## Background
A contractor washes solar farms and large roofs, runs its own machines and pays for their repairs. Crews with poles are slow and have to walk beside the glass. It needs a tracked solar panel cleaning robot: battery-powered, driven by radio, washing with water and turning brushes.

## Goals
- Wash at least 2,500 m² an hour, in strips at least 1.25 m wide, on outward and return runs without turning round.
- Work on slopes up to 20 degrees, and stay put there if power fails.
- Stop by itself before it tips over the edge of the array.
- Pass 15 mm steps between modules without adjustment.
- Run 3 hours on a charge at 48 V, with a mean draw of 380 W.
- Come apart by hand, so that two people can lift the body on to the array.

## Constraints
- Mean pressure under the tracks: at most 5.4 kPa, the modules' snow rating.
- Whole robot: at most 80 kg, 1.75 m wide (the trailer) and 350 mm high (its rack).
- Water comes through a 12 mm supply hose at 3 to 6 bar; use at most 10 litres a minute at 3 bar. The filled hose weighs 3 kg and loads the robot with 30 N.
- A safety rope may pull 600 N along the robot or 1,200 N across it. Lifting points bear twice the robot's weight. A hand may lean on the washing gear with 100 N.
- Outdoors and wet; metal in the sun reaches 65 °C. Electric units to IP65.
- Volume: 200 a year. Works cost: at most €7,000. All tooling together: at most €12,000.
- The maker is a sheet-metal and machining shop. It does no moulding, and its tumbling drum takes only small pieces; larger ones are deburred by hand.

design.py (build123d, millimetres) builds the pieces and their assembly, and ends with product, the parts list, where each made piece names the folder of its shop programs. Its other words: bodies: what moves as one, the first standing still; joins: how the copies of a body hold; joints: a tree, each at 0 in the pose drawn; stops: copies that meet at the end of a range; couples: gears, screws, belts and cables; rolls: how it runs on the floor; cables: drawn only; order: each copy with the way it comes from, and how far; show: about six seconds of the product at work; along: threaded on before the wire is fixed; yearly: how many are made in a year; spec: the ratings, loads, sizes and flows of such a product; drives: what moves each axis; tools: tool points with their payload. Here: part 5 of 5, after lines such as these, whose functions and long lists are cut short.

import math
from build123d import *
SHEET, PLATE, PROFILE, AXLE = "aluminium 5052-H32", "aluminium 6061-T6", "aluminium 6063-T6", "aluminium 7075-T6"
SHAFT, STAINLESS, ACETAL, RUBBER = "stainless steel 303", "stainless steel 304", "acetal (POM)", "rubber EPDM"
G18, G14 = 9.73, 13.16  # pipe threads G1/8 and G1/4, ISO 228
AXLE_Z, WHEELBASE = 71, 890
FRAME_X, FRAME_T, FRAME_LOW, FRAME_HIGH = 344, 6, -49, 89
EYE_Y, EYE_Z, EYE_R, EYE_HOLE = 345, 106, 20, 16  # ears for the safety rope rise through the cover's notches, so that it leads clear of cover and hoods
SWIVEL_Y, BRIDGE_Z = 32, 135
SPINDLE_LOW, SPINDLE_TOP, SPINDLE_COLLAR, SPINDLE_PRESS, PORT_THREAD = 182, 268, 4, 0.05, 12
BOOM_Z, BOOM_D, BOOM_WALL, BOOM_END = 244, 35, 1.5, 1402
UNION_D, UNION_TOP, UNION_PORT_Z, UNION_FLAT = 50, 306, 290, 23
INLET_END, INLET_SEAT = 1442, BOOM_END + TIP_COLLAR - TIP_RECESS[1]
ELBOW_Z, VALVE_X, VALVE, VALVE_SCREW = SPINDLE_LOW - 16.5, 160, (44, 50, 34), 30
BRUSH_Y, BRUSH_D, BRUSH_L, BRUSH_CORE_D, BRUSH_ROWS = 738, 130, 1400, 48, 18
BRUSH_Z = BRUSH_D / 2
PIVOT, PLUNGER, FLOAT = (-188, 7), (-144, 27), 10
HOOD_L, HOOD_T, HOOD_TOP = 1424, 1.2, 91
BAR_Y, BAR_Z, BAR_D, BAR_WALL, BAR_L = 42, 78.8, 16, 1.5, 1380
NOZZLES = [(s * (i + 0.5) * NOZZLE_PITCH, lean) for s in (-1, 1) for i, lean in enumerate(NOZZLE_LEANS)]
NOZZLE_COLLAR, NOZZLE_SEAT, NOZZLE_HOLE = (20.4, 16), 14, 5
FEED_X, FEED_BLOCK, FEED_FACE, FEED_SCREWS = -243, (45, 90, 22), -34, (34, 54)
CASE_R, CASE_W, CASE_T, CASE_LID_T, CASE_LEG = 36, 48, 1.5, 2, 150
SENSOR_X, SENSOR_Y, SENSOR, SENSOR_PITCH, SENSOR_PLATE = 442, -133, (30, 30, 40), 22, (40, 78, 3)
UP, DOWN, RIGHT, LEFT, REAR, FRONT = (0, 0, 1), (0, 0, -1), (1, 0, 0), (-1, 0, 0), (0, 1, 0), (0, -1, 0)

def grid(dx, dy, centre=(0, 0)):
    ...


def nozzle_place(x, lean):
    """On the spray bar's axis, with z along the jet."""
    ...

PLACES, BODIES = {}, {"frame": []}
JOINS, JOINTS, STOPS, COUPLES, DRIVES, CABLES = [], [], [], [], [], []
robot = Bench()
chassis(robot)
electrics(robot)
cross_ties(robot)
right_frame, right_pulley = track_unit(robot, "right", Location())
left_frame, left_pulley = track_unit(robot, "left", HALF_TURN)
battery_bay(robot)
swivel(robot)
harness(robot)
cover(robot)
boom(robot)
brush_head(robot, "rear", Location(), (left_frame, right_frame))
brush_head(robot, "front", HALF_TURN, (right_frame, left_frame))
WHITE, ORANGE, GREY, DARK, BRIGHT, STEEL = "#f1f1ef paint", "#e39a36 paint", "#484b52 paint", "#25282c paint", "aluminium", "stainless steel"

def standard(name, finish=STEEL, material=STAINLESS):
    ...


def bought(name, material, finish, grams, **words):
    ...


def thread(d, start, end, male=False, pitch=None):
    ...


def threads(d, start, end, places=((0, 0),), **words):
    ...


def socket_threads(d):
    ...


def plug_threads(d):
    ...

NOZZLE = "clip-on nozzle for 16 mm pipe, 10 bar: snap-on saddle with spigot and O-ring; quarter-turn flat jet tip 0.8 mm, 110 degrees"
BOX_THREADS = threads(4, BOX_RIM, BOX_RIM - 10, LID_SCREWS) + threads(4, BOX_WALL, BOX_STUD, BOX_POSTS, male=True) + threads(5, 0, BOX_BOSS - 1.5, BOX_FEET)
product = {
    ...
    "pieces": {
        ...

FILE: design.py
        "Latch bolt": bought("flush slam latch 22 x 38, spring bolt", "PA6", "black plastic", 4),
        "Latch bezel": bought("bezel 27 x 45 for the flush slam latch", "PA6", "black plastic", 1),
        "Handle post": bought("folding handle 120 x 8, stainless, stop at 75 degrees", STAINLESS, "chrome", 16, threads=threads(4, 0, 6.6)),
        "Handle bail": bought("folding handle 120 x 8, stainless, stop at 75 degrees", STAINLESS, "chrome", 68),
        "Wrench": bought("T-handle socket wrench 13 mm", "steel C45", GREY, 270),
        "Tool clip": bought("self-adhesive tool clip for 10 mm", "PA6", "white plastic", 3, flexible=True),
        "Head handle": bought("bridge handle 132, nylon", "PA6-GF30", "#e39a36 plastic", 45),
        "Cable saddle": bought("two-hole cable saddle 14 x 20", STAINLESS, STEEL, 13),
        "Lashing eye": bought("two-hole eye strap 34 x 10, for M4", STAINLESS, STEEL, 6),
        "Pipe clip": bought("P-clip 16 mm, band 12 wide, nylon", "PA6", "black plastic", 3),
        "Tie mount": bought("screw-on cable tie mount", "PA6", "black plastic", 1),
        "Edge sensor": bought("ultrasonic edge sensor 24 V, 30 to 400 mm, IP67", "PBT-GF30", "black plastic", 60, threads=threads(3, 0, -7, grid(SENSOR_PITCH, SENSOR_PITCH))),
        "Union stem": bought("rotary water union G1/4, 10 bar, with O-ring seals and driver fork", STAINLESS, STEEL, 50, threads=threads(G14, 0, -9, male=True)),
        "Union cap": bought("rotary water union G1/4, 10 bar, with O-ring seals and driver fork", "brass CW617N", "#e6d3a8 brass", 440, threads=[thread(G14, (0, -UNION_FLAT, UNION_PORT_Z - SPINDLE_TOP), (0, 8 - UNION_FLAT, UNION_PORT_Z - SPINDLE_TOP))]),
        "Union fitting": bought("push-in fitting G1/4, 12 mm tube, straight, 10 bar, with captive O-ring", "brass CW617N", "nickel", 36, threads=threads(G14, 0, -7, male=True)),
        "Feed fitting": bought("push-in fitting G1/8, 8 mm tube, straight, 10 bar, with captive O-ring", STAINLESS, "nickel", 14, threads=threads(G18, 0, -7, male=True)),
        "Elbow": bought("push-in elbow G1/4, 10 mm tube, swivelling, 10 bar, with captive O-ring", "PBT-GF30", "black plastic", 24, threads=threads(G14, 0, -7, male=True)),
        "Boom hose": bought("polyurethane hose 12 x 8, 10 bar", "TPU", "#e39a36 plastic", 110, flexible=True),
        "Inlet stem": bought("stem adaptor G1/4 to 12 mm, 10 bar, with captive O-ring and 0.3 mm thimble strainer", "brass CW617N", "#e0a040 brass", 42, threads=threads(G14, 0, -8, male=True)),
        "Water valve": bought("twin solenoid water valve 24 V 2 x 5 W, normally closed, IP65, push-in 10 in and 2 x 8 out", "PA6-GF30", "black plastic", 210),
        "Nozzle collar": bought(NOZZLE, "PA6-GF30", "black plastic", 6),
        "Nozzle": bought(NOZZLE, ACETAL, "black plastic", 2),
        "Sensor socket": bought("circular connector M12 A, 4 pins, 4 A, IP67, panel half, potted", "PA6-GF30", "black plastic", 15, threads=socket_threads(16)),
        "Sensor plug": bought("circular connector M12 A, 4 pins, 4 A, IP67, free half", "PA6-GF30", "black plastic", 15, threads=plug_threads(16)),
        "Motor socket": bought("circular connector 3 x 15 A + 5 signal pins, keyed, IP67, panel half, potted", "PA6-GF30", "black plastic", 30, threads=socket_threads(20)),
        "Motor plug": bought("circular connector 3 x 15 A + 5 signal pins, keyed, IP67, free half", "PA6-GF30", "black plastic", 30, threads=plug_threads(20)),
        "Supply socket": bought("circular connector 3 x 32 A, keyed, IP67, panel half, potted", "PA6-GF30", "black plastic", 32, threads=socket_threads(20)),
        "Supply plug": bought("circular connector 3 x 32 A, keyed, IP67, free half", "PA6-GF30", "black plastic", 32, threads=plug_threads(20)),
        "Button socket": bought("circular connector 6 x 5 A, 60 V, keyed, IP67, panel half, potted", "PA6-GF30", "black plastic", 16, threads=socket_threads(16)),
        "Button plug": bought("circular connector 6 x 5 A, 60 V, keyed, IP67, free half", "PA6-GF30", "black plastic", 16, threads=plug_threads(16)),
        "Aerial socket": bought("coaxial connector 50 ohm, IP67, panel half, potted", "PA6-GF30", "black plastic", 14, threads=socket_threads(16)),
        "Aerial plug": bought("coaxial connector 50 ohm, IP67, free half", "PA6-GF30", "black plastic", 14, threads=plug_threads(16)),
        "Water coupling": bought("bulkhead hose coupling, push-in 8 mm, panel half", "acetal (POM)", "black plastic", 20, threads=socket_threads(20)),
        "Water plug": bought("bulkhead hose coupling, push-in 8 mm, free half", "acetal (POM)", "black plastic", 20, threads=plug_threads(20)),
        "Aerial": bought("stub aerial 2.4 GHz, bulkhead M16, IP67", "PA6", "black plastic", 14, threads=threads(16, 0, -12, male=True, pitch=1.5)),
        "Power button body": bought("panel push button 19 mm, latching, flush, 5 A, IP67, potted back with lead", STAINLESS, STEEL, 22, threads=threads(19, 0, -13, male=True, pitch=1)),
        "Power button head": bought("panel push button 19 mm, latching, flush, 5 A, IP67, potted back with lead", STAINLESS, STEEL, 4),
        "Stop button body": bought("emergency stop button 22 mm, 30 mm head, twist release, 2 NC, 5 A, IP65, potted back with lead", "PA6", "black plastic", 30, threads=threads(22, 0, -13, male=True, pitch=1.5)),
        "Stop button head": bought("emergency stop button 22 mm, 30 mm head, twist release, 2 NC, 5 A, IP65, potted back with lead", "PA6", "black plastic", 8),
        "Panel nut M16": bought("panel nut M16x1.5", "brass CW617N", "nickel", 4, threads=threads(16, 0, 4, pitch=1.5)),
        "Panel nut M19": bought("panel nut M19x1", "brass CW617N", "nickel", 4, threads=threads(19, 0, 4, pitch=1)),
        "Panel nut M20": bought("panel nut M20x1.5", "brass CW617N", "nickel", 5, threads=threads(20, 0, 4, pitch=1.5)),
        "Panel nut M22": bought("panel nut M22x1.5", "brass CW617N", "nickel", 5, threads=threads(22, 0, 4, pitch=1.5)),
        "Lead grommet": bought("split cable grommet 8, for a 12 hole in 1.5 sheet", "rubber EPDM", "black rubber", 1, flexible=True),
        "Control box": bought("aluminium enclosure 400 x 260 x 74, 1.5 sheet, IP66, with earth and plate studs, punched for the sockets", SHEET, GREY, 840, threads=BOX_THREADS),
        "Box lid": bought("aluminium lid with formed-in seal for the enclosure 400 x 260", SHEET, GREY, 425),
        "Motor driver": bought("brushless motor driver 48 V, 8 A, 20 A peak, Hall inputs, current limit", "aluminium 6061-T6", "black paint", 190),
        "Converter": bought("DC converter 48 V to 24 V, 60 W, potted", "aluminium 6061-T6", BRIGHT, 130),
        "Receiver": bought("radio receiver 2.4 GHz, 5 V, two aerials, serial output", "PA6 V0", "black plastic", 20),
        "Inertial sensor": bought("inertial sensor 6 axes, 5 V, I2C", "PA6 V0", "blue plastic", 12),
        "Contactor": bought("DC contactor 48 V 50 A, coil 24 V 2 W", "PA6 V0", "black plastic", 120),
        "Precharge relay": bought("precharge relay 60 V 10 A, coil 24 V 0.5 W, with resistor 22 ohm 25 W", "PA6 V0", "black plastic", 40),
        "Distribution block": bought("four-pole distribution block 63 A", "PA6 V0", "grey plastic", 60),
        "Fuse holder": bought("two-way fuse holder with common feed and return terminal, 58 V blade fuses of 30 A and 3 A, snap lid, IP67", "PA6 V0", "orange plastic", 50),
        "Battery": bought("lithium battery 48 V 25 Ah with protection board, thermistor, switch and charge display, IP65", "ABS V0", "#2f4f7f plastic", 8000),
        "Battery plug": bought("keyed battery plug, 2 poles, 60 A, latching, IP67", "PA6 V0", "orange plastic", 30),
        "Battery strap": bought("webbing strap 25 with cam buckle", "fabric", "black", 45, flexible=True),
        "Button screw M3x8": standard("ISO7380 M3x8"),
        "Button screw M4x6": standard("ISO7380 M4x6"),
        "Button screw M4x8": standard("ISO7380 M4x8"),
        "Button screw M4x10": standard("ISO7380 M4x10"),
        "Button screw M4x16": standard("ISO7380 M4x16"),
        "Button screw M5x8": standard("ISO7380 M5x8"),
        "Button screw M5x10": standard("ISO7380 M5x10"),
        "Button screw M5x12": standard("ISO7380 M5x12"),
        "Button screw M5x16": standard("ISO7380 M5x16"),
        "Button screw M5x20": standard("ISO7380 M5x20"),
        "Button screw M6x8": standard("ISO7380 M6x8"),
        "Button screw M8x20": standard("ISO7380 M8x20"),
        "Button screw M8x30": standard("ISO7380 M8x30"),
        "Cap screw M3x35": standard("ISO4762 M3x35"),
        "Cap screw M4x12": standard("ISO4762 M4x12"),
        "Cap screw M4x14": standard("ISO4762 M4x14"),
        "Cap screw M4x16": standard("ISO4762 M4x16"),
        "Cap screw M5x25": standard("ISO4762 M5x25"),
        "Cap screw M5x100": standard("ISO4762 M5x100"),
        "Cap screw M10x30": standard("ISO4762 M10x30"),
        "Hinge screw": standard("ISO10642 M4x12"),
        "Jack screw": standard("ISO4017 M8x50"),
        "Set screw": standard("ISO4026 M4x6"),
        "Large washer": bought("large washer ISO7093 M5, 15 x 1", STAINLESS, STEEL, 1.2),
        "Axle washer": standard("ISO7089 M16"),
        "Nut M8": standard("ISO4032 M8"),
        "Plunger nut": standard("ISO4035 M12x1.5"),
        "Lock nut M4": standard("ISO10511 M4"),
        "Lock nut M5": standard("ISO7040 M5"),
        "Clinch nut M4": standard("CLINCH M4"),
        "Clinch nut M5": standard("CLINCH M5"),
        "Board standoff": standard("STANDOFF M3x10"),
        "Nose stud": standard("STUD M4x10", ORANGE),
        "Plate stud": standard("STUD M4x10"),
        "Case post": bought("hexagon standoff M5 x 48, male and female", STAINLESS, STEEL, 18, threads=threads(5, 0, -8, male=True) + threads(5, CASE_W, CASE_W - 12)),
        "Slot nut": bought("T-slot nut with spring ball for profile 30, slot 8, M5", STAINLESS, STEEL, 4.5, threads=threads(5, 1.4, -4.6)),
    },
    "bodies": BODIES,
    "joins": JOINS,
    "joints": JOINTS,
    "stops": STOPS,
    "couples": COUPLES,
    "drives": DRIVES,
    "tools": [{"on": "Boom tip-1", "at": [0, SWIVEL_Y - BOOM_END, BOOM_Z], "payload_kg": 3}],
    "rolls": {"along": [0, -1, 0], "wheels": [["right track", right_pulley], ["left track", left_pulley]]},
    # The distribution block has four poles: drive, control, switched and return. Battery, 25 Ah -> plug -> 4 mm2 -> fuse holder under the hatch -> supply plug on the box.
    # 48 V drive: 30 A fuse -> contactor -> drive pole -> 2 x 2.5 mm2 to each of four drivers; 16 A rated.
    # Precharge: a relay and 22 ohm lie across the contactor (2.5 A at most). The contactor closes once the drive pole has 95 % of the pack's volts; volts that stay there after a stop show a welded contact, and bar a start.
    # 48 V control: 3 A fuse -> control pole -> power button -> switched pole -> converter; 0.75 mm2. The board measures the pack there, and warns by radio before it is empty.
    # 24 V: converter, 2.5 A -> controller board -> valve coils and edge sensors; 1.4 A with brakes and contactor on.
    # 24 V safe: 24 V through the stop button's first NC contact -> contactor, precharge relay and both brakes, each switched low by the board. Its second NC contact breaks the drivers' enable line.
    # 5 V: regulator on the board, 0.5 A -> microcontroller, receiver, inertial sensor and the drivers' logic.
    # Every lead from outside ends in a keyed plug on the box; the two buttons share one.
    # On the board, plugs of one series and pin count have the same supply pins: VH 2 supply; XH 2 brakes and contactor; XH 3 edge sensors; XH 4 receiver and inertial sensor; XH 5 stop; XH 6 drivers; PH 2 precharge; PH 3 pack volts; PH 4 valves.
    # Travel motors, 2: phases (3 x 1.5 mm2, 13 A peak) and Hall sensors in one 8 mm cable to their driver; brake by a 5 mm cable to the board.
    # Brush motors, 2: the same cable through the 15 A plug on each end panel, across the float joint and along the beam.
    # Edge sensors, 4: a 5 mm cable each through an M12 plug to the board. Aerials, 2: coax to the receiver. Drivers: a signal lead each to the board.
    # Above 15 degrees by the inertial sensor, the board holds the downhill speed to 24 m/min.
    # Heat: 27 W in work, 46 at the rating, pass from the drivers' bases through gear plate and box to the tub and the air, at about 4.7 W/K.
    # Water: inlet stem and strainer -> boom hose -> union -> spindle -> elbow -> 10 mm hose -> twin valve -> an 8 mm hose to each panel coupling and on to the head's feed block. Twelve nozzles pass 8 litres a minute at 3 bar.
    "cables": CABLES,
    "order": robot.steps,
    "show": [
        {"move": {"roll": 500, "front brush": 1440, "rear brush": 1440, "boom": 70}, "seconds": 2.5, "steady": True},
        {"move": {"front float": FLOAT, "rear float": FLOAT, "boom": 180}, "seconds": 1},
        {"move": {"front float": 0, "rear float": 0, "boom": 120}, "seconds": 0.5},
        {"move": {"roll": 0, "front brush": 0, "rear brush": 0, "boom": 0}, "seconds": 2.5, "steady": True},
    ],

    "spec": {
        "size": [1550, None, 300],
        "grams": 61100,
        "volts": 48,
        "watts": 380,
        "ip": 65,  # of each electric unit and plug; the tub round them is a drained bay
        "run_hours": 3,
        "loads": [
            {"on": "Boom tip-1", "newtons": 30, "way": DOWN},  # the supply hose
            {"on": "Side frame-1", "newtons": 600, "way": FRONT, "at": [FRAME_X + FRAME_T / 2, -EYE_Y - EYE_HOLE / 2, AXLE_Z + EYE_Z]},  # the safety rope on a 20 degree slope
            {"on": "Side frame-1", "newtons": 1200, "way": RIGHT, "at": [FRAME_X + FRAME_T / 2, -EYE_Y, AXLE_Z + EYE_Z + EYE_HOLE / 2]},  # it catches the robot sliding sideways, at about 1.75 g
            {"on": "Handle post-1", "newtons": 350, "way": UP},  # a quarter of the robot, snatched up at 2 g
            {"on": "Hood-1", "newtons": 100, "way": DOWN, "at": [0, BRUSH_Y + BAR_Y, BRUSH_Z + HOOD_TOP]},  # a hand that leans on it
        ],
        "flows": [
            {"of": "water", "bar": 6, "in": [0, SWIVEL_Y - INLET_END + 2, BOOM_Z], "out": [0, SWIVEL_Y + 25, ELBOW_Z], "bore": 6},
            {"of": "water", "bar": 6, "in": [FEED_X, BRUSH_Y + FEED_FACE - 18, BRUSH_Z + BAR_Z], "out": (Pos(0, BRUSH_Y + BAR_Y, BRUSH_Z + BAR_Z) * nozzle_place(*NOZZLES[0]) * Pos(0, 0, NOZZLE_SEAT + 6)).position, "bore": 3},
        ],
    },
}
